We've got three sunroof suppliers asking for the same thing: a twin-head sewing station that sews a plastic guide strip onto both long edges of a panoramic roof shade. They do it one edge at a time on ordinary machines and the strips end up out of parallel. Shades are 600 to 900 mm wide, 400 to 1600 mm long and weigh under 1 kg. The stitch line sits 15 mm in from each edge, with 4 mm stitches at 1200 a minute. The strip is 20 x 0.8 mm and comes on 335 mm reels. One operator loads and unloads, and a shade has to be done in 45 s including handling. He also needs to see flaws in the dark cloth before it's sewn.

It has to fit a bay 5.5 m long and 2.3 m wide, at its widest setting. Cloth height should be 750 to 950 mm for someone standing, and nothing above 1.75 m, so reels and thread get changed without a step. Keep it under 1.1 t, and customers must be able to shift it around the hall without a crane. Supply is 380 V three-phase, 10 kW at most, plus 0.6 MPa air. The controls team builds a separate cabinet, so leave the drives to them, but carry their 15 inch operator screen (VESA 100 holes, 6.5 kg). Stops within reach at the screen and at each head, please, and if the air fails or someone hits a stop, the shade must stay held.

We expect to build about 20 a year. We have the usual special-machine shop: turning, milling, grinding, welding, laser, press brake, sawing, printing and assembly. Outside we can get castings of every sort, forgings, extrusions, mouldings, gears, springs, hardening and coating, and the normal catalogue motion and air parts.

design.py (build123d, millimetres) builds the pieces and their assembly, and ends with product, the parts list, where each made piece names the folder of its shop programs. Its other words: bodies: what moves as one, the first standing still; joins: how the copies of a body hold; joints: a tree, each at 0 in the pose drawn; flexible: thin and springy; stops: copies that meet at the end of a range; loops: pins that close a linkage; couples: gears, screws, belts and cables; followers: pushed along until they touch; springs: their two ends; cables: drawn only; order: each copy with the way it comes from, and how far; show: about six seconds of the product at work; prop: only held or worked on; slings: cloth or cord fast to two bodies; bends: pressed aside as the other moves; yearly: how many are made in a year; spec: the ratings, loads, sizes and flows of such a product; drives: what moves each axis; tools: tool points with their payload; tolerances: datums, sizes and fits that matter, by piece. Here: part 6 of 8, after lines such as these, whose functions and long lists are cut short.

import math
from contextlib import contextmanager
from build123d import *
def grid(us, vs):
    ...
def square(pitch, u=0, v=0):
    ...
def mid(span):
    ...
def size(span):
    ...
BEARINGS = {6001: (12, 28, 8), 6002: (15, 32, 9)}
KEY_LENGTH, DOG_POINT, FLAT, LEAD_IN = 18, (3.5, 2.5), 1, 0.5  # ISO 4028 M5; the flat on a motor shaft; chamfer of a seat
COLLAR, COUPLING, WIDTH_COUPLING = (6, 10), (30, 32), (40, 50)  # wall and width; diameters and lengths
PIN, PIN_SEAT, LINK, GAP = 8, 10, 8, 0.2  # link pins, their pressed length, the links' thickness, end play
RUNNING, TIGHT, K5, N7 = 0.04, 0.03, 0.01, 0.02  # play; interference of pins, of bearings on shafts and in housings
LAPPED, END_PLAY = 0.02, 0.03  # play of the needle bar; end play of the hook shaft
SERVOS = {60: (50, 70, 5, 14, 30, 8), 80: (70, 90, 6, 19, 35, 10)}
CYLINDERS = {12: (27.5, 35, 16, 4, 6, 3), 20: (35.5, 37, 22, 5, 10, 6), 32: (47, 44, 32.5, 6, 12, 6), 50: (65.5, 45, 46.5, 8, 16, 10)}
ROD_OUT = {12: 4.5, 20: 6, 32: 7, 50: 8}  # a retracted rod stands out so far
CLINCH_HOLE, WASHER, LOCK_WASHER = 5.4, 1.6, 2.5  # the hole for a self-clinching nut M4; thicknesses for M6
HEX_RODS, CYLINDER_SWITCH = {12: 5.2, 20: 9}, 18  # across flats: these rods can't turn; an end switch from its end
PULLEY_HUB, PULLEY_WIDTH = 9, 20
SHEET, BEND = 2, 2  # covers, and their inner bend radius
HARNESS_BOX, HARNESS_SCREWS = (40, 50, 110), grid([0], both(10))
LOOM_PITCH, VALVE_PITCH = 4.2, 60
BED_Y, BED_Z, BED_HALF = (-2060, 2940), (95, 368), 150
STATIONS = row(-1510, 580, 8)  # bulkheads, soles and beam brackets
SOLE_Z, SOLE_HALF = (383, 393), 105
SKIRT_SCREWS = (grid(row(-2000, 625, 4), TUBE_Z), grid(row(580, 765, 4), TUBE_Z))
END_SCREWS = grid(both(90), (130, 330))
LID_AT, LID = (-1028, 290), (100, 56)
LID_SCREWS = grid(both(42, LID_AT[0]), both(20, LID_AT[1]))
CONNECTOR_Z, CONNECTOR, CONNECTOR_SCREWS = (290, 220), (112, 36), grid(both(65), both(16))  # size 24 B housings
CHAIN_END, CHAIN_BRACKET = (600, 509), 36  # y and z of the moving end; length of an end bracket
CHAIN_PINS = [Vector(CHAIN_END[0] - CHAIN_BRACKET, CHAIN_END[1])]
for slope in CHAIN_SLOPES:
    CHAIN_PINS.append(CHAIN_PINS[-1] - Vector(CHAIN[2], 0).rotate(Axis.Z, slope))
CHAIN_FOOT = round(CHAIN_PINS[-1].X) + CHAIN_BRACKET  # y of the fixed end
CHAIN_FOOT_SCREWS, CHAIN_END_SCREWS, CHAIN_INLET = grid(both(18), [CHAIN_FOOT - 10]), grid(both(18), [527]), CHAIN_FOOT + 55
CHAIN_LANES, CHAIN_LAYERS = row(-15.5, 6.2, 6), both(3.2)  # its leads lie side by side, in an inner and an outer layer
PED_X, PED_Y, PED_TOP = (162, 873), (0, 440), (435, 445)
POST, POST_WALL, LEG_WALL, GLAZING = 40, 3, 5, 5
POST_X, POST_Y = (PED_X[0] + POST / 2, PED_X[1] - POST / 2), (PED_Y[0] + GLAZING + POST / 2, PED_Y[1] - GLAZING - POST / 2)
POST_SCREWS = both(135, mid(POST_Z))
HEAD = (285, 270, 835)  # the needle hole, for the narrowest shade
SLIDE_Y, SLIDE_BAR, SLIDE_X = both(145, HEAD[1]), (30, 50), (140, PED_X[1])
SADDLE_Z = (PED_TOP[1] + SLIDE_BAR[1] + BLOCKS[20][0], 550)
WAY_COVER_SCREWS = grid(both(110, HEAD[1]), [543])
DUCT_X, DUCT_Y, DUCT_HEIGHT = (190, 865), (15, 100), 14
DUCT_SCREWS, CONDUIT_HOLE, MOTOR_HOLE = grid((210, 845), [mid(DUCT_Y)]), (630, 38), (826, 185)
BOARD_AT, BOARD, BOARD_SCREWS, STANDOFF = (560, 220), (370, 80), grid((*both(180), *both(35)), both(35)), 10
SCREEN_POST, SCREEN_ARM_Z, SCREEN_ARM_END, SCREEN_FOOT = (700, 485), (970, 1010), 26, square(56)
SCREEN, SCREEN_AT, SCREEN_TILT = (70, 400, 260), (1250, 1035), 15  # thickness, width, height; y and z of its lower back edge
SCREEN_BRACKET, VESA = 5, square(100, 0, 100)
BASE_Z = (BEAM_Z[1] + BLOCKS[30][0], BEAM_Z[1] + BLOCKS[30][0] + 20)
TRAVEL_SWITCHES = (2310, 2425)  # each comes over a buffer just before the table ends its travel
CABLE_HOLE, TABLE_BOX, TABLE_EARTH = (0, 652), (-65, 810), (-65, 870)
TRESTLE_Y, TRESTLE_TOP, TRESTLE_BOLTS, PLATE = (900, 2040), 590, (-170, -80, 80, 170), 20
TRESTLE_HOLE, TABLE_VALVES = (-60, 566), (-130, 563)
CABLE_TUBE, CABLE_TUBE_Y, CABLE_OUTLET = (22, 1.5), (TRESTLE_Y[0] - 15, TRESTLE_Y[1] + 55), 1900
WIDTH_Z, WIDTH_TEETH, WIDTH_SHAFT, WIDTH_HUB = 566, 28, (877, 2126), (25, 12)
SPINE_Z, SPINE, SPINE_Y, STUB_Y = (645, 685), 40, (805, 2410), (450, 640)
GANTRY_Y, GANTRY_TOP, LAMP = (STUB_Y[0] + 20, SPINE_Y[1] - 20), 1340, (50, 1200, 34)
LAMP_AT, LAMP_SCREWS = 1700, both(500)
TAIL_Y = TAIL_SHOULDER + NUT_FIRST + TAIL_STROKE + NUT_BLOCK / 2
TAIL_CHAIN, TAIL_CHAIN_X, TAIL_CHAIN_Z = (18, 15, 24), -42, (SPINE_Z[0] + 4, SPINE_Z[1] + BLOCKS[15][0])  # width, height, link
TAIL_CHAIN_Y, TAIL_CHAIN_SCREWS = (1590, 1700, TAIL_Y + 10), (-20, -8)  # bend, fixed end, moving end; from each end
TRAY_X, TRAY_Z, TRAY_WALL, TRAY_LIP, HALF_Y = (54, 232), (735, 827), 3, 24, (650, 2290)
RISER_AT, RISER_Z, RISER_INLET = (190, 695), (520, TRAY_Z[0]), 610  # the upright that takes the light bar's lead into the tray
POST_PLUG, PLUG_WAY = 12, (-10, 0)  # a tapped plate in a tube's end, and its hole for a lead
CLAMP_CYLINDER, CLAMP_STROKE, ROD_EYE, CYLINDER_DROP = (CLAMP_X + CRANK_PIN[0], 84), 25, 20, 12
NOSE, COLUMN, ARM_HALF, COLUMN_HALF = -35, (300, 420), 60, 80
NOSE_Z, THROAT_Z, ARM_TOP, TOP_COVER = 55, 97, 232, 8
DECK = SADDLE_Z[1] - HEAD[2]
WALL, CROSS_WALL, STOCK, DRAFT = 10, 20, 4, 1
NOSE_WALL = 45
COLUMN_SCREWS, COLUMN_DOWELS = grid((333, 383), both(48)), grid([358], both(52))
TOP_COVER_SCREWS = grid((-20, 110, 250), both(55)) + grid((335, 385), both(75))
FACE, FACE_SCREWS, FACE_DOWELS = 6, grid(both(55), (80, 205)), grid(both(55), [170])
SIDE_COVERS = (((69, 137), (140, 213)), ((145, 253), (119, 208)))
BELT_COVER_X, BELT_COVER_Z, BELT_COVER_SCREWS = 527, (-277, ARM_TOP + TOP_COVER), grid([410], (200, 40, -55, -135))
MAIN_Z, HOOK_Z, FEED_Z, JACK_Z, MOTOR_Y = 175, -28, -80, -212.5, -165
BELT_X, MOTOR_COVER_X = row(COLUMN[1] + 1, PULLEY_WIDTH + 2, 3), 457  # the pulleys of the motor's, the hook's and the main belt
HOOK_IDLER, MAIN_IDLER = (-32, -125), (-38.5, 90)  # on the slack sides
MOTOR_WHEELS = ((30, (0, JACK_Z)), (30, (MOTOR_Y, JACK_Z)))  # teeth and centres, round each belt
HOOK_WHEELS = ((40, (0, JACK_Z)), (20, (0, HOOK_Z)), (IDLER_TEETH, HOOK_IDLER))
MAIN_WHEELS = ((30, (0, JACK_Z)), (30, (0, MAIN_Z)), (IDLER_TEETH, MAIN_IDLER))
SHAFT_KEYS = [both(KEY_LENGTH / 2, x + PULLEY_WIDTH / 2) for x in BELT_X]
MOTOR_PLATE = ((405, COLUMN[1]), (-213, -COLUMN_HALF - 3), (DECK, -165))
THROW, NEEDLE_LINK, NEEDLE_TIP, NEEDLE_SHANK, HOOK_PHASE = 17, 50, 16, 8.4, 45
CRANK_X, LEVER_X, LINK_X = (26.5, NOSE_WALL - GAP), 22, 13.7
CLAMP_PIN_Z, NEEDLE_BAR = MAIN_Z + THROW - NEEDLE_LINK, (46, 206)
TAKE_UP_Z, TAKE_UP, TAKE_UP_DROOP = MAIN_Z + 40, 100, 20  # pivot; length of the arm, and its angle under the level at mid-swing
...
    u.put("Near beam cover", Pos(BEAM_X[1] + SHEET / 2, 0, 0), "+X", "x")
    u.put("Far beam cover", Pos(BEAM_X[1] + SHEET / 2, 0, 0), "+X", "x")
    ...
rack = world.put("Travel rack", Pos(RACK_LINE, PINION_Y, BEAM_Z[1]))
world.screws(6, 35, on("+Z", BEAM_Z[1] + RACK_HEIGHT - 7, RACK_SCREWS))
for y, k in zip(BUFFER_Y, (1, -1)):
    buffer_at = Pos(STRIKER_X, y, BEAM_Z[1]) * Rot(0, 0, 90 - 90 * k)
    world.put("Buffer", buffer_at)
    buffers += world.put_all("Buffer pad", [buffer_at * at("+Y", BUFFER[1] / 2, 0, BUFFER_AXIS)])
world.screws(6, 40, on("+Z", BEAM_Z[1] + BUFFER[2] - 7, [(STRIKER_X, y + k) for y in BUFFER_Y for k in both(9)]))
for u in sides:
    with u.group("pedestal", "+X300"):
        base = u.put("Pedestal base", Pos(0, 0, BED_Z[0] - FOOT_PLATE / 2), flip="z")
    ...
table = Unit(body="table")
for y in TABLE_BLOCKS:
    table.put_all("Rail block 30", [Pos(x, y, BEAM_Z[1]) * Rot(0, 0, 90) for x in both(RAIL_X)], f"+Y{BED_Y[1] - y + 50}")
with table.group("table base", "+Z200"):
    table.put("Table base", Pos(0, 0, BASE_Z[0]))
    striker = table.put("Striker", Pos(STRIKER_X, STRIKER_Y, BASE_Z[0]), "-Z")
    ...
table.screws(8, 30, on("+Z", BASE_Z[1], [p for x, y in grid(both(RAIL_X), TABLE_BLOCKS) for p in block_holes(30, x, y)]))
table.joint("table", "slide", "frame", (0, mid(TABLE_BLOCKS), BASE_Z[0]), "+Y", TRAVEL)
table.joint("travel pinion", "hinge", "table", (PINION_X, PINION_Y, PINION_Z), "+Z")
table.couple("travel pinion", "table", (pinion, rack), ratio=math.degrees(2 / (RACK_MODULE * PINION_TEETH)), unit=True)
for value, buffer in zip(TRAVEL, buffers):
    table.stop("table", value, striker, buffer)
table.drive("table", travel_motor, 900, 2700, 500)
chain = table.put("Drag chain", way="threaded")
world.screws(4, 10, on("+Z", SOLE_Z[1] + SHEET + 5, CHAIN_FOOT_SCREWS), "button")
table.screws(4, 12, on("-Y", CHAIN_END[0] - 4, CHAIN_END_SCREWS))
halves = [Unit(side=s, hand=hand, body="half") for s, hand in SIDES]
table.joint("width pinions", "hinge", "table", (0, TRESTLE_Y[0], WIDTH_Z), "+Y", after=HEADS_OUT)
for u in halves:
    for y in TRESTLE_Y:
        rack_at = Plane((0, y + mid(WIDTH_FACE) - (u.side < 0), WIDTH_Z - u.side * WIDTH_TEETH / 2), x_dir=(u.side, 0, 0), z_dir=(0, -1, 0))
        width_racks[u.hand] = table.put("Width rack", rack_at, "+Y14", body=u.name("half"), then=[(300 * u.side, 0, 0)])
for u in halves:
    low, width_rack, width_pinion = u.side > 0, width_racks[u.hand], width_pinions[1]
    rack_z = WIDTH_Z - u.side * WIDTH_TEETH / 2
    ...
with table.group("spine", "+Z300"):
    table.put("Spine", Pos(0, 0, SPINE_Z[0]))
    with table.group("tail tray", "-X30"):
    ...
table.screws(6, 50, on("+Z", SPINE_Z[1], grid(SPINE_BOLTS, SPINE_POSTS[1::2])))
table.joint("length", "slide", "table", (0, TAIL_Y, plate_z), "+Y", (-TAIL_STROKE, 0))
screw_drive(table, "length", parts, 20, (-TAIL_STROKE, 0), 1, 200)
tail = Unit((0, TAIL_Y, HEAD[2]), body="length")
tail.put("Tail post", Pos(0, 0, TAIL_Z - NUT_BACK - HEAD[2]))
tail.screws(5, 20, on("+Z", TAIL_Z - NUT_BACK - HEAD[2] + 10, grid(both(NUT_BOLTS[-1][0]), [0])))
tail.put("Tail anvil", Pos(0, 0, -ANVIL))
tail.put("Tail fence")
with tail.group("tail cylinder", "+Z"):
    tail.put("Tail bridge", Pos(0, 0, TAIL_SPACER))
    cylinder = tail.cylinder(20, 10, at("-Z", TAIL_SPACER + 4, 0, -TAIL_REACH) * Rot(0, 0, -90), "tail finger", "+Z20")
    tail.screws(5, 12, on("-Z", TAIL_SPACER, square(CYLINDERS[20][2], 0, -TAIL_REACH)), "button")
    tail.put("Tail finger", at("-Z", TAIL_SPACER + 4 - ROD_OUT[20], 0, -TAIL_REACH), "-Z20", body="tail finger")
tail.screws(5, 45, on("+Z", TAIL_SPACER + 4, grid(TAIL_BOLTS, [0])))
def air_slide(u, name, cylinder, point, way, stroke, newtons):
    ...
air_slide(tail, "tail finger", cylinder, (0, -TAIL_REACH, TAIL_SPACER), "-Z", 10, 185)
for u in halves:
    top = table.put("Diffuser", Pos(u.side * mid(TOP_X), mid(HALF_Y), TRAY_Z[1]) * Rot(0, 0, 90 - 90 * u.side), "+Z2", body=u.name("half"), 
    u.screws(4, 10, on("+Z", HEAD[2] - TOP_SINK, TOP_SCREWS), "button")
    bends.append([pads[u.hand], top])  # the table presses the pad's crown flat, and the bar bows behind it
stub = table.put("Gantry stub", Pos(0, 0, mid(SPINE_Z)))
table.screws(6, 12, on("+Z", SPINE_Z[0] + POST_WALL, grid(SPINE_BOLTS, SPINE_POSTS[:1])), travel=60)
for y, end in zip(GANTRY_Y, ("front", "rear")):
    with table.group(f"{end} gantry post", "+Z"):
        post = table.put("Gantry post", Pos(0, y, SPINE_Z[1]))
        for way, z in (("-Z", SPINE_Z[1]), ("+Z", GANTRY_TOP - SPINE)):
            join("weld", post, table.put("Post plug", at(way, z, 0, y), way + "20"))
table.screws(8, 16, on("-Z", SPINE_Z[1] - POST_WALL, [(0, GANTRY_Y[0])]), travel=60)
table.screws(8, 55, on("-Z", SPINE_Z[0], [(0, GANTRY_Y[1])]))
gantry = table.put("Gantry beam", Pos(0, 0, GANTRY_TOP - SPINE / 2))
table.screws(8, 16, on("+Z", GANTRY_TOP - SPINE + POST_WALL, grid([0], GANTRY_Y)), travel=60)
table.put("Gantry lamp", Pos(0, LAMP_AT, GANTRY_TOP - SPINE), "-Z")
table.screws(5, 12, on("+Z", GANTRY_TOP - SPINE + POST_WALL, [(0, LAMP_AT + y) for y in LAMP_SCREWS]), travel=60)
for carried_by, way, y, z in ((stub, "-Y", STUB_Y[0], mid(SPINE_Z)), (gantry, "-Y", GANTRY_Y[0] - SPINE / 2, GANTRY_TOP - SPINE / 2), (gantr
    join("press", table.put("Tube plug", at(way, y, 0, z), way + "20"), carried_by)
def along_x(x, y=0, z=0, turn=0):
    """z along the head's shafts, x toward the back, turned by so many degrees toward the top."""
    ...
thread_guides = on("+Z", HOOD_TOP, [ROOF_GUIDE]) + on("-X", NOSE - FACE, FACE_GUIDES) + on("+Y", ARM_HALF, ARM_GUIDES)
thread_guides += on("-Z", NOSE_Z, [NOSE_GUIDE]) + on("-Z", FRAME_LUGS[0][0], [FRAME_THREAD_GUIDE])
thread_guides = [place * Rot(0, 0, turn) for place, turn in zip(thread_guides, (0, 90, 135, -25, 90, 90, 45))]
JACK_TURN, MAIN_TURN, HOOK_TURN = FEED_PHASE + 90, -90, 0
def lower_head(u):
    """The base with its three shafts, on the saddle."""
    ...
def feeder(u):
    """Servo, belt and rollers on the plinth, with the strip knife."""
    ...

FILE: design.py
def upper_head(u):
    """The arm with the needle drive, the presser bar and the hood."""
    with u.group("arm", "+Z"):
        arm = u.put("Head arm", flip="own")
        u.bush(15, at("-X", NOSE_WALL, 0, MAIN_Z), arm)
        u.bearing(6002, along_x(COLUMN[1] - BEARINGS[6002][2], 0, MAIN_Z), "+X15", arm, "main shaft")
        join("press", arm, *u.put_all("Face dowel", on("-X", NOSE + 7, FACE_DOWELS), "-X10"))
        u.bush(8, at("+Z", NOSE_Z + WALL, 0, PRESSER_Y), arm)
        pivot = u.put("Pivot boss", at("-X", NOSE_WALL, 0, TAKE_UP_Z), "-X")
        u.put("Lock washer", at("+X", NOSE_WALL + CROSS_WALL, 0, TAKE_UP_Z), "+Z40")
        u.screws(6, 30, on("+X", NOSE_WALL + CROSS_WALL + LOCK_WASHER, [(0, TAKE_UP_Z)]))
        collar_at = along_x(NOSE_WALL + CROSS_WALL + GAP, 0, MAIN_Z, 120)
        u.put("Collar 15", collar_at, "+X40", body="main shaft", then=["+Z100"])
        with u.group("main shaft", "-X630"):
            main_at = along_x(0, 0, MAIN_Z, MAIN_TURN)
            u.put("Main shaft", main_at, body="main shaft")
            crank = u.put("Needle crank", main_at * Pos(0, 0, CRANK_X[0]), "-X30", body="main shaft")
            u.dog(main_at, 15, CRANK_X[0] + 9, "main shaft")
        u.lock(collar_at, 15, COLLAR[1] / 2, "main shaft")
    u.screws(8, 25, on("+Z", 15, COLUMN_SCREWS))
    u.keys(main_at, SHAFT_KEYS[2:], "main shaft")
    with u.group("take-up", "+Z"):
        lever = u.put("Take-up lever", along_x(LEVER_X, 0, TAKE_UP_Z, -90), flip="z", body="take-up")
        u.bush(8, at("-X", LEVER_X - LINK / 2, 0, TAKE_UP_Z), lever, "take-up")
    u.pin(at("-X", NOSE_WALL - BOSS_LENGTH, 0, TAKE_UP_Z), pivot, "head")
    u.put("Die block", along_x(LEVER_X, 0, MAIN_Z + THROW, -90), "-X", body="die block")
    u.put("Needle link", along_x(LINK_X, 0, CLAMP_PIN_Z, 90), "-X", body="needle link")
    join("press", u.put("Crank pin", at("-X", CRANK_X[0], 0, MAIN_Z + THROW), "-X40", body="main shaft"), crank)
    with u.group("top cover", "+Z"):
        cover = u.put("Top cover", Pos(0, 0, ARM_TOP + TOP_COVER / 2), flip="z")
        u.bush(8, at("+Z", ARM_TOP + TOP_COVER, 0, PRESSER_Y), cover)
        u.put("Rocker plate", Pos(UPRIGHTS[0], 0, 0), flip="x")
        motor = u.servo("Servo 200 W", 60, at("-X", UPRIGHTS[0] + UPRIGHT / 2, 0, ROCKER_Z) * Rot(0, 0, -90), "presser feed", 16, turn=-90)
        u.put("Hood end", Pos(UPRIGHTS[1], 0, 0))
        u.screws(5, 16, on("-Z", ARM_TOP, grid(UPRIGHTS, UPRIGHT_BOLTS)))
    u.screws(5, 16, on("+Z", ARM_TOP + TOP_COVER, TOP_COVER_SCREWS), "button")
    cam_at = along_x(FRAME_X[1] + 2 * GAP + ROCKER_FLANGE - CAM_WIDTH, 0, ROCKER_Z, 90)
    u.put("Rocker eccentric", cam_at, "-X40", body="presser feed")
    u.lock(cam_at * Rot(0, 0, 90), SERVOS[60][3] - 2 * FLAT, CAM_WIDTH + 20, "presser feed")
    u.put("Rocker block", cam_at * Pos(CAM_OFFSET, 0, 0), "-X40", body="rocker block")
    u.put("Presser guide", Pos(0, 0, FINGER_Z), "-X", "z", "presser foot")
    with u.group("roof", "+Z460"):
        u.put("Hood roof", Pos(0, 0, HOOD_TOP - ROOF / 2), flip="z")
        cylinder = u.cylinder(32, PRESSER_LIFT, at("-Z", HOOD_TOP, 0, PRESSER_Y), "presser foot", "+Z20")
        u.screws(6, 12, on("-Z", HOOD_TOP - ROOF, square(CYLINDERS[32][2], 0, PRESSER_Y)), "button")
        u.put("Presser bar", Pos(0, PRESSER_Y, 0), "-Z20", body="presser foot")
        u.put("Oiler", Pos(*OILER_AT, HOOD_TOP - ROOF), "-Z20")
        u.screws(4, 10, [Pos(*OILER_AT, 0) * p for p in on("+Z", HOOD_TOP, OILER_SCREWS)], "button")
    u.screws(5, 12, on("+Z", HOOD_TOP, grid(UPRIGHTS, UPRIGHT_BOLTS)), "button")
    u.lock(Pos(0, PRESSER_Y, 0) * Rot(0, 0, 180), 8 - RUNNING, FINGER_Z, "presser foot")
    air_slide(u, "presser foot", cylinder, (0, PRESSER_Y, ARM_TOP), "-Z", PRESSER_LIFT, 48)  # its regulator is set to 0.06 MPa
    (low, _), (under, high) = FRAME_LUGS
    with u.group("needle frame", "-X"):
        frame = u.put("Needle frame", flip="own", body="needle frame")
        for kind, place in (("8x10x15", at("-X", FRAME_X[0], 0, FRAME_PIVOT)), ("8x10x15", at("-Z", low)), ("8x10x15", at("+Z", high)),
                            ("6x8x10", at("-Z", low, 0, INNER_Y)), ("6x8x10", at("-Z", under, 0, INNER_Y))):
            u.bush(kind, place, frame, "needle frame", 17)
        u.put("Thread guide", thread_guides[-1], "-Z10", body="needle frame")
        u.put("Needle bar clamp", Pos(0, 0, CLAMP_PIN_Z), "+X", body="needle bar")
        bar = u.put("Needle bar", Rot(0, 0, 180), "-Z150", body="needle bar")
        u.lock(Rot(0, 0, 90), 8 - LAPPED, CLAMP_PIN_Z, "needle bar")
        join("press", u.put("Needle bar guide", Pos(0, 0, NEEDLE_BAR[0]), "-Z10", body="needle bar"), bar)
        u.put("Needle", way="-Z12", body="needle bar")
        u.screws(3, 3, on("-X", -4, [(0, NEEDLE_BAR[0] + 5)]), "set", "needle bar")
        spring_seat = u.put("Inner bar block", Pos(0, INNER_Y, INNER_BLOCK_Z), "-Y40", "z", "inner foot")
        spring = u.put("Inner spring", Pos(0, INNER_Y, INNER_SPRING[0]), "-Y40", body="needle frame")
        with u.group("inner foot", "-Z130"):
            inner_bar = u.put("Inner bar", Pos(0, INNER_Y, 0), body="inner foot")
            inner_foot = u.put("Inner foot", way="-Z20", flip="x", body="inner foot")
            lifter = u.put("Lifting pin", at("+X", 0, INNER_Y, INNER_PIN_Z), "+X20", body="inner foot")
            join("press", lifter, inner_bar, inner_foot)
        u.lock(Pos(0, INNER_Y, 0) * Rot(0, 0, -90), 6 - END_PLAY, INNER_BLOCK_Z, "inner foot")
        u.put("Frame guide", Pos(0, 0, mid(FRAME_TONGUE[1])), "-Y30", "z")
        pivot = u.put("Pivot boss", along_x(NOSE, 0, FRAME_PIVOT), "-X")
        u.pin(along_x(NOSE + BOSS_LENGTH, 0, FRAME_PIVOT), pivot, "head", "Frame pin")
        u.put("Face plate", Pos(NOSE - FACE / 2, 0, 0), "-X", "x")
        u.screws(6, 12, on("-X", NOSE - FACE, [(0, FRAME_PIVOT)]), "button")
        u.screws(5, 14, on("-X", NOSE - FACE, FRAME_GUIDE_SCREWS), "button")
    u.screws(5, 14, on("-X", NOSE - FACE, FACE_SCREWS), "button")
    foot = u.put("Presser foot", way="-Z15.4", flip="x", body="presser foot", then=["+Y90"])
    u.lock(Pos(0, PRESSER_Y, 0) * Rot(0, 0, 90), 8 - RUNNING, 33, "presser foot")
    u.joint("inner foot", "slide", "needle frame", (0, INNER_Y, INNER_BLOCK_Z), "-Z", (0, INNER_LIFT))
    u.stop("inner foot", INNER_LIFT, spring_seat, frame)
    followers.append({"joint": u.name("inner foot"), "between": [lifter, foot], "toward": 1})
    springs.append({"copy": spring, "from": [u.name("inner foot"), u.point((0, INNER_Y, INNER_SPRING[0]))], "to": [u.name("needle frame"), u.point((0, INNER_Y, INNER_SPRING[1]))]})
    u.put_all("Thread tension", on("-X", NOSE - FACE, TENSIONS))
    u.put("Take-up guard", Pos(0, 0, mid(TAKE_UP_GUARD_Z)), "+Y60", "z")
    u.screws(4, 10, on("+Y", ARM_HALF + SHEET, TAKE_UP_GUARD_SCREWS), "button")
    for place in thread_guides[:-1]:
        u.put("Thread guide", place, Plane(place).z_dir * 10)
    u.put("Pre-tension", at("-X", NOSE - FACE, *PRE_TENSION), "-X20")
    for piece, centre in (("Thread sensor", THREAD_SENSOR_AT), ("Thread nipper", NIPPER_AT)):
        u.put(piece, Pos(NOSE - FACE, *centre), "-X40", "z")
        u.screws(4, 10, on("-X", NOSE - FACE - UNIT_FOOT, face_unit_screws(centre)), "button")
    u.put("Lamp sink", Pos(NOSE - FACE, *NEEDLE_LAMP), "-X40", "z")
    u.put("Needle lamp", at("-X", NOSE - FACE - LAMP_SINK[2], *NEEDLE_LAMP), "-X")
    u.screws(5, 20, on("+X", NOSE, [NEEDLE_LAMP]))
    with u.group("hood front", "-Y20"):
        front, face = u.put("Hood front", Pos(0, -ARM_HALF - SHEET / 2, 0)), -ARM_HALF - SHEET
        for piece, (_, centre) in (("Round plug", ROUND_PLUG), ("Square plug", SQUARE_PLUG)):
            join("press", u.put(piece, at("-Y", face, *centre), "-Y10"), front)
        u.put("Pre-tension", at("-Y", face, *HOOD_TENSION), "-Y20")
        u.put("Stop nut", at("+Y", -ARM_HALF, *HOOD_TENSION), "+Y20")
        u.put("Foot regulator", Pos(REGULATOR_AT[0], face, REGULATOR_AT[1]), "-Y20", "z")
        u.screws(4, 8, on("+Y", -ARM_HALF, grid(REGULATOR_SCREWS, REGULATOR_AT[1:])), "button")
    u.screws(4, 12, on("-Y", -ARM_HALF, [ARM_SCREW]), "sunk")
    if u.side > 0:
        join("glue", u.put("Rating plate", Pos(0, -COLUMN_HALF, 0), "-Y10"), arm)
    with u.group("hood back", "+Y50"):
        u.put("Hood back", Pos(0, ARM_HALF + SHEET / 2, 0))
        u.put("Stop button", at("+Y", ARM_HALF + SHEET, *STOP_AT), "+Y50")
        u.put("Button nut", at("-Y", ARM_HALF, *STOP_AT), "-Y50")
    for way, k in (("-Y", -1), ("+Y", 1)):
        u.screws(4, 10, on(way, k * (ARM_HALF + SHEET), grid(UPRIGHTS, HOOD_SCREWS)), "button")
    for piece, window in zip(("Small side cover", "Large side cover"), SIDE_COVERS):
        u.put(piece, Pos(0, -ARM_HALF - 2.5, 0), "-Y15")
        u.screws(4, 12, on("-Y", -ARM_HALF - 5, cover_screws(*window)), "button")
    u.joint("main shaft", "hinge", "head", (NOSE_WALL, 0, MAIN_Z), "+X")
    u.joint("take-up", "hinge", "head", (LEVER_X, 0, TAKE_UP_Z), "+X")
    u.joint("die block", "slide", "take-up", (LEVER_X, 0, MAIN_Z + THROW), "+Z")
    u.loop("die block", "main shaft", (LEVER_X, 0, MAIN_Z + THROW), "+X")
    u.joint("presser feed", "hinge", "head", (UPRIGHTS[0], 0, ROCKER_Z), "+X")
    u.joint("needle frame", "hinge", "head", (mid(FRAME_X), 0, FRAME_PIVOT), "+X")
    u.joint("rocker block", "slide", "needle frame", (mid(FRAME_X), 0, ROCKER_Z + CAM_OFFSET), "+Z")
    u.loop("rocker block", "presser feed", (mid(FRAME_X), 0, ROCKER_Z + CAM_OFFSET), "+X")
    u.drive("presser feed", motor, 0.64, 1.9, 7200)
    u.joint("needle link", "hinge", "main shaft", (LINK_X, 0, MAIN_Z + THROW), "+X")
    u.joint("needle bar", "slide", "needle frame", (0, 0, CLAMP_PIN_Z), "+Z")
    u.loop("needle link", "needle bar", (LINK_X, 0, CLAMP_PIN_Z), "+X")


def head_drive(u, motor):
    """The servo turns the jack shaft; that turns the main shaft 1:1 and the hook 1:2."""
    u.joint("head motor", "hinge", "head", (COLUMN[1], MOTOR_Y, JACK_Z), "+X")
    driven = ((MOTOR_WHEELS, SERVOS[80][3], 90, "head motor"), (HOOK_WHEELS, 15, HOOK_TURN + 180, "hook"), (MAIN_WHEELS, 15, MAIN_TURN + 180, "main shaft"))
    pairs = []
    for x, (((teeth, _), (other, centre), *_), d, turn, body) in zip(BELT_X, driven):
        pairs.append((u.pulley(other, d, along_x(x, *centre, turn), "+X140", body), u.pulley(teeth, 15, along_x(x, 0, JACK_Z, JACK_TURN + 180), "+X100", "jack shaft")))
    belts = [u.put(piece, Pos(x + PULLEY_WIDTH / 2, 0, 0), "wound", "x") for piece, x in zip(("Motor belt", "Hook belt", "Main belt"), BELT_X)]
    u.couple("jack shaft", "main shaft", pairs[2][::-1], belt=belts[2])
    u.couple("head motor", "jack shaft", pairs[0], belt=belts[0])
    u.couple("hook", "jack shaft", pairs[1], belt=belts[1])
    for plane, name, centre, screw in ((1, "hook", HOOK_IDLER, 50), (2, "main", MAIN_IDLER, 70)):
        u.put(f"{name.capitalize()} idler post", along_x(COLUMN[1], *idler_screw(centre)), "+X60")
        idler = u.idler(f"{name} idler", along_x(BELT_X[plane], *centre, 90), screw)
        u.couple(f"{name} idler", "jack shaft", (idler, pairs[plane][1]), belt=belts[plane])
    u.drive("main shaft", motor, 2.2, 6.6, 7200)
    u.put("Belt cover", way="+X140", flip="own")
    for way, k in (("-Y", -1), ("+Y", 1)):
        u.screws(5, 10, on(way, k * (COLUMN_HALF + SHEET), BELT_COVER_SCREWS), "button")
    u.put("Motor cover", way="+X70", flip="own")
    xs, ys, zs = MOTOR_PLATE
    u.screws(4, 8, on("+Z", zs[1] + SHEET, [(mid(xs), ys[1] - 20)]), "button")
    u.screws(4, 8, on("-Y", ys[0] - SHEET, [(mid(xs), JACK_Z - 20)]), "button")
    u.hub("Handwheel", along_x(BELT_COVER_X + 2, 0, MAIN_Z), "+X70", "main shaft", 15, 9)


def reel_stand(u):
    xs, ys, zs = REEL_BOX
    u.put("Post shoe", Pos(*REEL_POST, DECK))
    u.put("Reel post", Pos(*REEL_POST, 0))
    u.screws(8, 55, on("-Z", DECK - size(SADDLE_Z), [REEL_POST]))
    x, y, z = LOOP_SENSOR_AT
    slot_at = at("-X", REEL_POST[0] - SPINE / 2, REEL_POST[1], z)
    u.put("Slot nut", slot_at, "+Z130")
    u.put("Sensor bracket", Pos(0, 0, z), "-X30", "z")
    u.screws(5, 10, [slot_at * p for p in on("+Z", SHEET, grid([0], LOOP_SENSOR_SCREWS))], "button")
    u.put("Loop sensor", at("+Y", y, x, z), "+Y35")
    u.put("Sensor nut", at("-Y", y - SHEET, x, z), "-Y35")
    u.put("Post shoe", at("-Z", zs[0], *REEL_POST))
    shelf = u.put("Reel shelf", Pos(0, 0, zs[0] + SHELF / 2), flip="z")
    join("press", u.put("Cable bush 12", at("-Z", zs[0], *REEL_LEAD), "-Z30"), shelf)
    u.screws(8, 40, on("+Z", zs[0] + SHELF, [REEL_POST]))
    housing = u.put("Spindle cheek", Pos(CHEEKS[0], 0, 0), flip="x")
    rings = [u.bearing(6002, along_x(CHEEKS[0] - k * BEARINGS[6002][2], *REEL_AT), "-X30", housing, "reel") for k in (0, 1)]
    spindle_at = along_x(0, *REEL_AT, 90)
    join("press", u.put("Reel spindle", spindle_at, "-X", body="reel"), *rings)
    large = u.put("Pulley 48 bore 12", at("-X", REEL_PULLEY_X, *REEL_AT) * Rot(0, 0, -90), "+X40", body="reel")
    u.dog(spindle_at, 12, REEL_PULLEY_X + PULLEY_HUB / 2, "reel")
    with u.group("reel motor", "+Z"):
        u.put("Motor cheek", Pos(CHEEKS[1], 0, 0), flip="x")
        motor = u.servo("Reel motor", 60, at("-X", CHEEKS[1] + CHEEK / 2, *REEL_MOTOR), "reel motor", 16)
        small = u.hub("Pulley 16 bore 14", at("-X", REEL_PULLEY_X, *REEL_MOTOR), "-X30", "reel motor", SERVOS[60][3] - 2 * FLAT, -PULLEY_HUB / 2)
    belt = u.put("Reel belt", Pos(REEL_PULLEY_X - PULLEY_WIDTH / 2, 0, 0), "wound", "x")
    wall = u.put("End cheek", Pos(CHEEKS[2], 0, 0), "+X45", "x")
    join("press", u.put("Reel vent", Pos(xs[1], *map(mid, REEL_VENT)), "+X20"), wall)
    u.screws(5, 20, on("-Z", zs[0], REEL_BOLTS))
    u.put("Reel hood", Pos(0, mid(ys), 0), "+Z150")
    for way, y in zip(("-Y", "+Y"), ys):
        u.screws(4, 10, on(way, y, grid(CHEEKS[::2], REEL_HOOD_SCREWS)), "button")
    u.step([u.copy(piece, along_x(0, *REEL_AT), "z", "reel") for piece in ("Reel", "Strip coil")], "-X70")
    u.put("Reel nut", at("-X", -REEL_WIDTH / 2, *REEL_AT), "-X30", body="reel")
    u.joint("reel", "hinge", "head", (CHEEKS[0], *REEL_AT), "+X")
    u.joint("reel motor", "hinge", "head", (CHEEKS[1], *REEL_MOTOR), "+X")
    u.couple("reel motor", "reel", (small, large), belt=belt)
    u.drive("reel", motor, 1.5, 2.5, 150)


def thread_stand(u):
    def clamped(piece, z, turn=0):
        place = Pos(*MAST_AT, z) * Rot(0, 0, turn)
        arm = u.put(piece, place, (0, 0, MAST_Z[1] - z + 20))
        u.lock(place * Rot(0, 0, 180), MAST, 0, "head")
        return arm

    u.put("Mast", Pos(*MAST_AT, MAST_Z[0]))
    clamped("Mast holder", ARM_TOP + TOP_COVER + MAST_HOLDER / 2, 90)
    u.washed("Lock washer", LOCK_WASHER, 6, 30, on("+Z", ARM_TOP + TOP_COVER + MAST_HOLDER, MAST_SCREWS))
    arm = clamped("Spool arm", SPOOL_Z)
    spools = [(MAST_AT[0] + x, MAST_AT[1]) for x in SPOOLS]
    pins = u.put_all("Spool pin", on("+Z", SPOOL_Z - 6, spools))
    plates = u.put_all("Spool plate", on("+Z", SPOOL_Z + 6, spools), "+Z150")
    for pin, plate in zip(pins, plates):
        join("press", pin, arm)
        join("rests", plate, arm)
    join("rests", u.put("Thread cone", Pos(*spools[1], SPOOL_Z + 27), "+Z130"), plates[1])
    turn = 0 if u.side > 0 else 180
    arm = clamped("Lower guide arm", GUIDE_Z[0], turn)
    hook_at = Pos(*MAST_AT, GUIDE_Z[0]) * Rot(0, 0, turn) * Pos(LOWER_REACH + 5 - HOOK_SEAT, 0, 0)
    join("glue", u.put("Thread hook", hook_at, Plane(hook_at).x_dir * 20), arm)
    clamped("Upper guide arm", GUIDE_Z[1])
    u.put("Mast cap", Pos(*MAST_AT, MAST_Z[1]), "+Z15")


def instrument(u, piece, centre):
    place = dial_plane(centre)
    u.step([u.copy(name, place, "x") for name in (piece + " case", piece)], Plane(place).z_dir * 40)
    u.screws(4, 10, [place * p for p in on("-Z", -SHEET, INSTRUMENT_SCREWS)], "button")


# The two heads
heads = [Unit(HEAD, s, hand, "head") for s, hand in SIDES]

for u in heads:
    with u.group("head base", "+Z"):
        lower_head(u)
    u.screws(5, 30, on("+Z", DECK, saddle_screws()[0]))
    u.screws(6, 35, on("+Z", DECK, saddle_screws()[1]))
    head_motor = u.servo("Servo 750 W", 80, along_x(MOTOR_PLATE[0][0], MOTOR_Y, JACK_Z, 90), "head motor", 20, travel=160)
    with u.group("feeder", "+Z8", "-Y260"):
        feeder(u)
    u.screws(5, 12, on("+Z", DECK + PLINTH_WALL, PLINTH_SCREWS), "button")
    with u.group("needle plate", "+Z5", "-X90"):
        u.put("Needle plate", flip="own")
        leaf = u.put("Counter-knife", way="-Z20", flip="x")
        u.screws(3, 4, on("-Z", -NEEDLE_PLATE - COUNTER_KNIFE[1], COUNTER_KNIFE_SCREWS), "button")
        u.put("Trimmer bracket", way="-Z", flip="x")
        u.screws(3, 6, on("-Z", -NEEDLE_PLATE - 3, TRIMMER_SCREWS), "button")
        cylinder = u.cylinder(12, TRIMMER_STROKE, at("+Y", TRIMMER_AT[0], 0, TRIMMER_AT[1]) * Rot(0, 0, 90), "trimmer", "-Y20")
        u.screws(4, 10, on("+Y", TRIMMER_AT[0] + 3, square(CYLINDERS[12][2], 0, TRIMMER_AT[1])), "button")
        bends.append([leaf, u.put("Trimmer knife", way="-Z20", flip="own", body="trimmer")])
        u.put("Bobbin sensor", Pos(*BOBBIN_SENSOR_AT, 0) * Rot(0, 0, BOBBIN_SENSOR_TURN), "-Z20", "x")
        u.screws(3, 6, on("-Z", -NEEDLE_PLATE - 2.5, BOBBIN_SENSOR_SCREWS), "button")
        u.put("Knife guide", way="-Z20", flip="x")
        u.screws(3, 12, on("-Z", KNIFE_GUIDE_Z, KNIFE_GUIDE_SCREWS), "button")
        u.screws(3, 10, on("+Y", TRIMMER_AT[0] + ROD_OUT[12] + 5, [(0, TRIMMER_AT[1])]), body="trimmer")
    u.screws(4, 12, on("+Z", 0, PLATE_SCREWS + [PLATE_POST]), "button")
    air_slide(u, "trimmer", cylinder, (0, *TRIMMER_AT), "+Y", TRIMMER_STROKE, 65)
    with u.group("strip channel", "-X70"):
        u.put("Strip channel", flip="own")
        u.put("Channel lid", flip="own")
        u.screws(3, 8, on("+Z", CHANNEL_Z[1] + SHEET, CHANNEL_LID), "button")
        u.put("Lower knife", Pos(0, 0, CHANNEL_Z[0] + CHANNEL_FLOOR / 2), "-Z20", "x")
        u.screws(3, 10, on("+Z", CHANNEL_Z[1] + SHEET, LOWER_KNIFE_SCREWS))
    u.screws(4, 20, on("+X", FEEDER_FACE + FEEDER, CHANNEL_SCREWS))
    u.put("Strip chute", Pos((FEEDER_FACE - STRIP / 2 - 1) / 2, 0, 0), "-X70", "x")
    u.screws(4, 50, on("-X", -STRIP / 2 - 1, CHUTE_SCREWS))
    upper_head(u)
    head_drive(u, head_motor)
    u.put("Valve island", Pos(VALVES_AT[0], -COLUMN_HALF, VALVES_AT[1]), "-Y20", "x", then=["+Z110"])
    u.screws(4, 16, on("-Y", -COLUMN_HALF - 8, VALVE_SCREWS))
    head_earth = u.earth(at("-Y", -COLUMN_HALF, *HEAD_EARTH) * Rot(0, 0, -90))
    with u.group("monitor", "+X20", "-Y"):
        u.put("Monitor bracket", dial_plane(MONITOR_AT))
        instrument(u, "Thread monitor", MONITOR_AT)
    u.screws(5, 10, on("+X", FEEDER_X[1] + FEEDER / 2 + SHEET, MONITOR_SCREWS), "button")
    if u.side > 0:
        u.put("Counter bracket", way="-Y")
        u.screws(5, 10, on("-Y", -COLUMN_HALF - SHEET, COUNTER_SCREWS), "button")
        instrument(u, "Bobbin counter", COUNTER_AT)
    else:
        level = ARM_TOP + TOP_COVER
        with u.group("amplifier", "+Z20", "-Y"):
            u.put("Amplifier plate", Pos(0, 0, level + SHEET / 2), flip="z")
            u.put("Sensor amplifier", Pos(*AMPLIFIER_AT, level + SHEET))
            u.screws(4, 10, [Pos(*AMPLIFIER_AT, 0) * p for p in on("-Z", level, INSTRUMENT_SCREWS)], "button")
        u.screws(4, 10, on("+Z", level + SHEET, AMPLIFIER_SCREWS), "button")
    reel_stand(u)
    thread_stand(u)
    u.put("Bobbin", Pos(0, 0, HOOK_Z), "-X70", "own")
    u.put("Cloth shelf", Pos(mid(SHELF_X), 0, 0), "+Z30", "x", then=["+X300"])
    u.screws(5, 12, on("+Z", 0, SHELF_SCREWS), "button")

# Skirts go on last
openings = (("Near skirt", LID_SCREWS), ("Connector skirt", connector_screws()))
for u, (piece, nuts) in zip(sides, openings):
    with u.group("near skirt", "+X"):
        u.clinch(u.put(piece, Pos(BED_HALF + SHEET / 2, 0, 0), flip="x"), on("-X", BED_HALF, nuts))
    u.put("Far skirt", Pos(BED_HALF + SHEET / 2, 0, 0), "+X", "x")
    for screws in SKIRT_SCREWS:
        u.screws(5, 10, on("+X", BED_HALF + SHEET, screws), "button")
world.put("Skirt lid", Pos(BED_HALF + 1.5 * SHEET, 0, 0), "+X")
world.put_all("Base connector", [Pos(-BED_HALF - SHEET, LID_AT[0], z) for z in CONNECTOR_Z], "-X")
for u, (_, nuts) in zip(sides, openings):
    u.screws(4, 8, on("+X", BED_HALF + 2 * SHEET, nuts), "button")
for y, way, k in zip(BED_Y, ("-Y", "+Y"), (1, -1)):
    world.put("End skirt", Pos(0, y + k * SHEET / 2, 0), way)
    world.screws(5, 10, on(way, y, END_SCREWS), "button")
for u in sides:
    with u.group("way cover", "+X200"):
        u.clinch(u.put("Way cover", Pos(0, HEAD[1], 0)), on("-X", PED_X[1] - SHEET, WAY_COVER_SCREWS))
    u.put("Pedestal cover", Pos(PED_X[1] + SHEET / 2, 0, 0), "+X", "x")
    u.screws(5, 10, on("+X", PED_X[1] + SHEET, grid(POST_Y, POST_SCREWS) + grid(SLIDE_Y, [PED_TOP[1] + SLIDE_BAR[1] / 2])), "button")
    u.screws(4, 8, on("+X", PED_X[1] + SHEET, WAY_COVER_SCREWS), "button")
    for y, way, k in zip(PED_Y, ("-Y", "+Y"), (1, -1)):
        u.put("Green panel", Pos(mid(PED_X), y + k * GLAZING / 2, 0), way, "x")
        u.screws(5, 12, on(way, y, grid(POST_X, POST_SCREWS)), "button")

# Screen, on a welded arm behind the right pedestal
screen_at = Pos(SCREEN_POST[0] + POST / 2 + SCREEN_BRACKET, *SCREEN_AT)
with world.group("screen arm", "+Y200"):
    foot = world.put("Screen foot", Pos(*SCREEN_POST, PED_TOP[1]))
    post = world.put("Screen post", Pos(*SCREEN_POST, PED_TOP[1] + 8))
    arm = world.put("Screen arm", Pos(*SCREEN_POST, mid(SCREEN_ARM_Z)))
    join("weld", post, foot, arm)
    join("weld", arm, world.put("Screen bracket", screen_at, "+X"))
world.screws(8, 16, on("+Z", PED_TOP[1] + 8, [(SCREEN_POST[0] + x, SCREEN_POST[1] + y) for x, y in SCREEN_FOOT]))
join("press", world.put("Cable bush 22", at("-Z", PED_TOP[0], *SCREEN_POST), "-Z30"), foot)
join("press", world.put("Cable bush 22", Pos(*SCREEN_POST, SCREEN_ARM_Z[0] + POST_WALL), "+Z19", then=["-Y60"]), arm)
join("press", world.put("Tube plug", at("-Y", SCREEN_POST[1] - SCREEN_ARM_END, SCREEN_POST[0], mid(SCREEN_ARM_Z)), "-Y20"), arm)
screen_at *= Rot(0, -SCREEN_TILT, 0)
screen = world.put("Screen", screen_at, "+X")
world.screws(4, 12, [screen_at * p for p in on("-X", -SCREEN_BRACKET, VESA)])
for k, (y, z) in enumerate(((1, 1), (-1, 1), (-1, -1), (1, -1))):
    corner = Pos(SCREEN[0] / 2, y * (SCREEN[1] / 2 - 14), (SCREEN[2] + 6) / 2 + z * ((SCREEN[2] - 6) / 2 - 14)) * Rot(90 * k, 0, 0)
    join("glue", world.put("Screen corner", screen_at * corner, Plane(screen_at).x_dir * 80), screen)  # they come fitted to the housing

# Rails from the cabinet (380 V three-phase, 10 kW, main switch, a breaker for each rail, contactor and safety relay):
#   220 V, 11 servo drives: table travel and both head shafts 750 W (4 A, 12 A peak, 1.5 mm2); width, length and both head
#     slides 400 W (2.8 A, 8.4 A peak, 0.75 mm2); strip and presser feeds 200 W (1.6 A, 4.8 A peak, 0.5 mm2). Each motor has
#     a power lead with earth and a shielded lead to its multi-turn absolute encoder (5 V from its drive). No axis is
#     vertical, so none has a holding brake.
#   220 V 0.1 A, through a relay each: the two reel motors. One runs only while its strip feed turns and its loop sensor
#     sees the strip drawn taut, so a lost signal stops it.
#   24 V 10 A: screen (1 A), gantry lamp and light bars (2.5 A), and an IO board in each pedestal (0.8 A with all outputs on, fused at 1.1 A).
#   Earth, 2.5 mm2: to a screw of its own on the bed, each pedestal, the table and each head.
#   Air, 0.6 MPa, through a lockable dump valve and a pressure switch: the three valve islands; the regulator on each hood
#     gives its presser foot 0.06 MPa.
# In the drag chain, to the table's harness box: a power and an encoder lead for each of the travel, width and length servos,
#   the lamps' lead, the earth and two 12-core leads, all of chain cable for a radius of 7.5 diameters. By the last two the six
# coils and six end switches of the table's valve island, and its five limit switches, go to the controller in the cabinet.
# Head trunk, in the grey conduit, to the head's harness box: head, strip and presser feed servos, reel motor and
# stop button. It is one hybrid cable, alone in its conduit, whose insulated cores and pairs take 110 of its 154 mm2;
# they get sheaths of their own only from the harness box on.
# IO board of each head, by two 12-core leads that run with the air hoses to the harness box:
#   outputs 1 to 6: both coils of the presser foot's, the strip knife's and the trimmer's valve (1 W each); 7: needle lamp (3 W);
#     8: both tension releases (4 W); 9: thread nipper (2 W).
#   inputs 1 to 6: both end switches of those three cylinders; 7: thread monitor, with its piezo eye on the face plate;
#     8: bobbin counter (right) or fibre amplifier (left), with its lens at the bobbin; 9: loop sensor; 10: the slide's home switch.
# Each cylinder has two end switches, on one lead to its valve island. A head and its table half move together.
# The table moves only with the clamps shut and the air
# on, a head turns only with its catcher back or in its trimming stroke, and the clamps open only at the loading end.
# The stop buttons on both heads and on the screen lie in series, in two channels, on the safety relay (stop category 1):
# the drives brake at peak torque, the table within 8 mm, and 0.3 s later their torque goes off and the windings are shorted.
# The valves lose their power and stay in their detents, so no cylinder moves; check valves hold the clamps if the air fails.
TRUNK, CONDUIT = (14, "black rubber"), (18, "#b4b5ac plastic")
POWER, ENCODER, SIGNAL = (6, "black rubber"), (5, "dark grey plastic"), (4, "light grey plastic")
MULTICORE, CONTROL = (5, "light grey plastic"), (7, "light grey plastic")  # 12 and 25 cores
AIR_IN, AIR_OUT, HOSE = (6, "#2f8fe0 plastic"), (6, "#2fb56a plastic"), (4, "white plastic")
EARTH, SWITCH_LEAD, OIL_TUBE = (3.5, "#9cc020 plastic"), (2.5, "black plastic"), (3, "clear")
CYLINDER_LINES = (HOSE, HOSE, SWITCH_LEAD)
STRIP_RUN, THREAD = (2.5, "#2a2b33 plastic"), (0.3, "light grey fabric")  # the flat strip is drawn round, and only as far as the rollers


def plug(k):
    """Module k on the inner faces of the base connectors."""
    return (20 - BED_HALF - SHEET, LID_AT[0] - 40 + 16 * (k % 6), CONNECTOR_Z[k // 6]), "+X"


def sockets(motor, length, frame=60):
    """Where the power and the encoder lead end on the servo at that place."""
    return [[((motor * Pos(frame / 2 + 8, 0, z)).position, -Plane(motor).x_dir)] for z in (12 - length, -13 - length)]


def fittings(cylinder, kind, stroke):
    """Where its two hoses and its switch lead end."""
    ends = ((9, -7), (9, 7 - cylinder_length(kind, stroke)), (3, -CYLINDER_SWITCH))
    return [[((cylinder * Pos(CYLINDERS[kind][0] / 2 + out, 0, z)).position, -Plane(cylinder).x_dir)] for out, z in ends]


def ports(x, y, z, k):
    """The two outlets and the switch input of valve k on the island at that place."""
    return [[((x + 16 * k, y - out, z + up), "-Y")] for out, up in ((50, -10), (50, 10), (42, 22))]


def taut(*corners):
    """The way of a thread that runs straight from eye to eye; each is (point, body)."""
    way = []
    for (a, first), (b, second) in zip(corners, corners[1:]):
        along = (Vector(b) - Vector(a)).normalized()
        way += [(Vector(a) + along, along, first), (Vector(b) - along, along, second)]
    return way


def local(u, piece, k):
    """The place of a copy on the right, in the unit's coordinates."""
    return Pos(-u.origin) * places[piece][k]


# Bed and pedestals
for u in sides:
    s, first = u.side, 1 + 4 * (u.side < 0)
    start = lambda k, lane: [((s * plug(k)[0][0], *plug(k)[0][1:]), (s, 0, 0)), ((lane, STATIONS[1], 250 - 9 * k), "+Y")]
    terminal = lambda x, y: (BOARD_AT[0] + s * x, BOARD_AT[1] + y, BED_Z[0] + STANDOFF + 14)
    box = (HEAD[0] + HEAD_BOX[0] + HARNESS_BOX[0] / 2, HEAD[1] + HEAD_BOX[1] - 12, HEAD[2] - 58)
    rise = [((*CONDUIT_HOLE, PED_TOP[0] - 40), "+Z"), ((*CONDUIT_HOLE, PED_TOP[1] + DUCT_HEIGHT), "+Z")]
    bow = [((CONDUIT_HOLE[0] + (-4 if s > 0 else 125), 8, 590), "+Z"), (box, "-X", "head")]
    inward = [((40, STATIONS[2], 230), "+Y"), ((PED_X[0], 140, 230), "+X")]
    u.cable(CONDUIT, rise[1], *bow)
    u.cable(TRUNK, *start(first, 60), ((66, STATIONS[2], 270), "+Y"), ((PED_X[0], 95, 270), "+X"), *rise, *bow)
    power, encoder = sockets(local(u, "Servo 400 W", 0), 82)
    riser = lambda k: [((MOTOR_HOLE[0] + 7 * k, MOTOR_HOLE[1], PED_TOP[0] - 50), "+Z"), ((MOTOR_HOLE[0] + 7 * k, MOTOR_HOLE[1], PED_TOP[1]), "+Z")]
    u.loom(inward, (POWER, start(first + 1, 45), riser(-1) + power), (ENCODER, start(first + 2, 35), riser(1) + encoder),
           (CONTROL, start(first + 3, 25), [(terminal(-168, -28), "-Z")]), (EARTH, start(first + 3, 15), [((230, 200, 150), "-Z")] + pedestal_earth))
    u.cable(SIGNAL, ((local(u, "Home switch", 0) * Pos(0, 0, 14)).position, "-X"), ((360, 320, 460), "+Y"), ((420, 345, 452), "+X"), ((700, 345, 452), "+X"),
            ((862, 320, 452), "-Y"), ((862, 220, 452), "-Y"), ((MOTOR_HOLE[0], MOTOR_HOLE[1] + 8, PED_TOP[0]), "-Z"), (terminal(160, 27), "-Z"))
    # the air and the board's outputs and inputs leave the bed behind the pedestal, and cross the saddle to the valves and the harness box
    island = lambda x: [((HEAD[0] + x, HEAD[1] - 100, HEAD[2] + VALVES_AT[1] - 28), "+Z", "head")]
    air = lambda lane: start(9 + (s < 0), lane) + [((lane, y, 180), "+Y") for y in STATIONS[2:4]]
    from_board = lambda x, z: [(terminal(x, 27), "+Z"), ((330, 315, z), "-X"), ((PED_X[0], 320, z), "-X"), ((90, 395, z), "+Y")]
    to_box = lambda z: [((box[0] + 38, box[1] + 62, z - 6), "-Y", "head"), ((box[0], box[1] + 27, z), "-X", "head")]
    u.loom([((BED_HALF, 468, 230), "+X"), ((390, 468, 420), "+Z"), ((245, 468, 590), "+Z", "head"),
            ((290, 420, 620), "-Y", "head"), ((380, 350, 562), "+X", "head"), ((562, 260, 566), "-Y", "head"), ((562, 172, 640), "+Z", "head")],
           (MULTICORE, from_board(-106, 215), to_box(742)), (AIR_IN, air(12), island(VALVES_AT[0] + 13)), (AIR_OUT, air(20), island(VALVES_AT[0] + 20)),
           (MULTICORE, from_board(15, 240), to_box(754)))
world.cable(EARTH, ((plug(0)[0][0], LID_AT[0] + 48, CONNECTOR_Z[1]), "+X"), *bed_earth)
world.cable(POWER, plug(11), ((0, STATIONS[1], 300), "+Y"), ((0, STATIONS[3], 280), "+Y"), ((BED_HALF, 490, 280), "+X"), ((600, 485, 280), "+X"), ((*SCREEN_POST, PED_TOP[0] - 30), "+Z"),
            ((*SCREEN_POST, SCREEN_ARM_Z[0]), "+Z"), ((SCREEN_POST[0], SCREEN_POST[1] + 30, mid(SCREEN_ARM_Z) + 4), "+Y"), ((SCREEN_POST[0], SCREEN_AT[0] + 80, mid(SCREEN_ARM_Z)), "+Y"),
            ((screen_at * Pos(SCREEN[0] / 2, 140, 6)).position, Plane(screen_at).z_dir))

# Table
box_top = lambda x, y: [((TABLE_BOX[0] + x, TABLE_BOX[1] + y, BASE_Z[1] + HARNESS_BOX[2]), "+Z")]
box_back = lambda x, z: [((TABLE_BOX[0] + x, TABLE_BOX[1] + HARNESS_BOX[1] / 2, TRESTLE_HOLE[1] + z), "+Y")]
valves = (TABLE_VALVES[0], TRESTLE_Y[1] - PLATE / 2, TABLE_VALVES[1])
through_tube = lambda x, z, end: [((TRESTLE_HOLE[0] + x, y, TRESTLE_HOLE[1] + z), "+Y") for y in (CABLE_TUBE_Y[0] - 5, CABLE_TUBE_Y[0] + 60, end - 60, end)]
outlet = lambda k, x, z: through_tube(x, z, CABLE_OUTLET - 14) + [((TRESTLE_HOLE[0] + 12 * k, CABLE_OUTLET + 2, TRESTLE_HOLE[1] + z), (k, 0.3, 0))]
low_run, high_run = CHAIN_PINS[-1].Y, CHAIN_END[1]
chain_bend = [((a + b) / 2, (a - b).normalized()) for a, b in zip(CHAIN_PINS, CHAIN_PINS[1:])][-5:-11:-1]  # the middles of its links there


def through_chain(x, out):
    """From the bed up into the table, in the lane x and so far outside the chain's middle line."""
    fixed = [((x, STATIONS[1], 311 + out), "+Y"), ((x, CHAIN_FOOT, 311 + out), "+Y"), ((x, CHAIN_INLET + 5 - out, SOLE_Z[0]), "+Z"), ((x, CHAIN_FOOT + 10, low_run - out), "-Y"),
             *[((x, p.X - out * way.Y, p.Y + out * way.X), (0, way.X, way.Y)) for p, way in chain_bend]]
    return [*[(*p, "frame") for p in fixed], ((x, CHAIN_END[0] - 80, high_run + out), "+Y"), ((x, CHAIN_END[0] + 5, high_run - 8 + out), "+Y"),
            *[((CABLE_HOLE[0] + x, CABLE_HOLE[1] - out, z), "+Z") for z in (BASE_Z[0] + 5, BASE_Z[1] + 5)]]


table.cable(AIR_IN, (*plug(10), "frame"), *through_chain(CHAIN_LANES[0], 0), ((-70, 660, 575), "-X"), ((-105, 800, 560), "+Y"), *outlet(-1, -4, -3),
            ((-185, 1940, 560), "+Y"), ((valves[0] - 23, valves[1] - 25, valves[2]), "+X"))
for out, layer in zip(CHAIN_LAYERS, ((ENCODER,) * 3 + (MULTICORE,) * 2, (POWER,) * 3 + (SIGNAL, EARTH))):
    for x, kind in zip(CHAIN_LANES[1:], layer):
        to_box = [((TABLE_BOX[0] - 8 - out, y, 610 + x), "+Y") for y in (700, TABLE_BOX[1] - HARNESS_BOX[1] / 2)]
        table.cable(kind, (Vector(plug(0)[0]) + Vector(0, out, x - mid(CHAIN_LANES[1:])), "+X", "frame"), *through_chain(x, out), *to_box)
for kind, k, travel, length in zip((POWER, ENCODER), (-1, 1), sockets(places["Travel gearmotor"][0], 195, 80), sockets(places["Servo 400 W"][2], 82)):
    table.cable(kind, *box_top(12, -14 + 5 * k), ((-36, 797, travel[0][0].Z - 8), "+X"), *travel)
    table.cable(kind, *box_top(12, 12 - 5 * k), ((-28, length[0][0].Y, 694), "+X"), *length)
power, encoder = sockets(places["Width gearmotor"][0], 142)
switch = lambda piece, k: (places[piece][k] * Pos(0, 0, 14)).position
table.cable(POWER, *box_back(0, -8), *through_tube(3, -5, CABLE_TUBE_Y[1] + 5), ((-75, 2260, WIDTH_Z), "+Y"), *power)
table.cable(ENCODER, *box_back(5, 0), *through_tube(6, 0.5, CABLE_TUBE_Y[1] + 5), ((-85, 2280, WIDTH_Z), "+Y"), *encoder)
behind = [*box_back(10, 8), *through_tube(3, 5.5, CABLE_TUBE_Y[1] + 5), ((-95, 2330, 600), "+Y"), ((-20, 2400, 600), "+X")]
table.cable(SIGNAL, *behind, ((34, 2392, 640), "+Z"), ((32, 2385, 700), "+Z"), (switch("Home switch", 4), "-Y"))
table.cable(SWITCH_LEAD, *behind[-1:], ((30, 2420, 595), "+X"), (switch("Home switch", 3), "-Z"))
table.cable(SWITCH_LEAD, (switch("Home switch", 3), "+Z"), ((62, mid(TRAVEL_SWITCHES), 585), "-Y"), (switch("Home switch", 2), "-Z"))
table.cable(EARTH, *box_back(0, -24), *table_earth)
for k in (0, 1):
    table.cable(SWITCH_LEAD, *box_back(-4, 8), *outlet(1, 0, 3 * k), ((-10, 1945 - 6 * k, 545), "+X"), (switch("Width switch", k) - Vector(25, 30, 0), "+X"), (switch("Width switch", k), "+Y"))
table.cable(SIGNAL, *box_back(-12, 4), *outlet(-1, -5, 3), ((valves[0] + 23, valves[1] - 25, valves[2] + 15), "-X"))
table.cable(SIGNAL, *box_top(0, -18), ((-66, 740, 700), "-Y"), ((-62, 670, 715), "-Y"), ((0, GANTRY_Y[0] + 23, 800), "+Z"), ((0, GANTRY_Y[0] + 23, 1240), "+Z"),
            ((0, GANTRY_Y[0] + 100, GANTRY_TOP - SPINE - 3), "+Y"), ((0, LAMP_AT - LAMP[1] / 2, GANTRY_TOP - SPINE - 10), "+Y"))
for u in halves:
    mirror_x = lambda p: [((u.side * q[0][0], *q[0][1:]), q[1], "table") for q in p]
    lead, (x, y) = (RISER_AT[0] + PLUG_WAY[0], RISER_AT[1]), RISER_AT
    across = [((-30, 840, 700), "+X"), ((30, 830, 696), "+X")] * (u.side > 0)
    slack = [((100, 790, 625), "-Z"), ((104, 755, 580), "-Y"), ((126, 728, 575), "+X"), ((146, 760, 580), "+Y"), ((168, 790, 595), "+X")]  # for the half's stroke
    u.cable(SIGNAL, *mirror_x(box_top(-10, 8 * u.side) + across), *slack,
            ((x, y + SPINE / 2 + 8, RISER_INLET), "-Y"), ((x, y + 6, RISER_INLET), "-Y"), ((*lead, RISER_INLET + 30), "+Z"), ((*lead, TRAY_Z[0] + 6), "+Z"),
            ((lead[0] - 15, y + 60, TRAY_Z[0] + 25), "+Y"), ((mid(TRAY_X) - 10, mid(HALF_Y) - 500, TRAY_Z[0] + TRAY_WALL + 5), "+Y"))
    for k, (kind, port, fitting) in enumerate(zip(CYLINDER_LINES, ports(*valves, u.side), fittings(places["Cylinder 50x25"][0], 50, CLAMP_STROKE))):
        across = [((-110, 1870 - 10 * k, 541), "-Y"), ((-50, 1800 - 10 * k, 541), "+X"), ((40, 1800 - 10 * k, 541), "+X")] * (u.side > 0)
        u.cable(kind, *mirror_x(port + across), ((CLAMP_CYLINDER[0], 1200, fitting[0][0].Z), "-Y"), *fitting)
for k, (kind, port, fitting) in enumerate(zip(CYLINDER_LINES, ports(*valves, 0), fittings(places["Cylinder 20x10"][0], 20, 10))):
    x, (bend, fixed, moving) = TAIL_CHAIN_X + LOOM_PITCH * (k - 1), TAIL_CHAIN_Y
    low, high, bend = TAIL_CHAIN_Z[0] + TAIL_CHAIN[1] / 2, TAIL_CHAIN_Z[1] - TAIL_CHAIN[1] / 2, bend + size(TAIL_CHAIN_Z) / 2
    table.cable(kind, *port, ((-90, 1850, 610 + 5 * k), "-Y"), ((x, fixed + 40, low), "-Y"), ((x, bend, low), "-Y"), ((x, bend, high), "+Y"), ((x, moving - 60, high), "+Y", "length"),
                ((x, moving + 5, high - 3), "+Y", "length"), ((x, moving + 28, 780), "+Z", "length"), ((-8 + 6 * k, TAIL_Y + 28, 822), "+Z", "length"),
                ((0, TAIL_Y + 10, fitting[0][0].Z), "-Y", "length"), (*fitting[0], "length"))
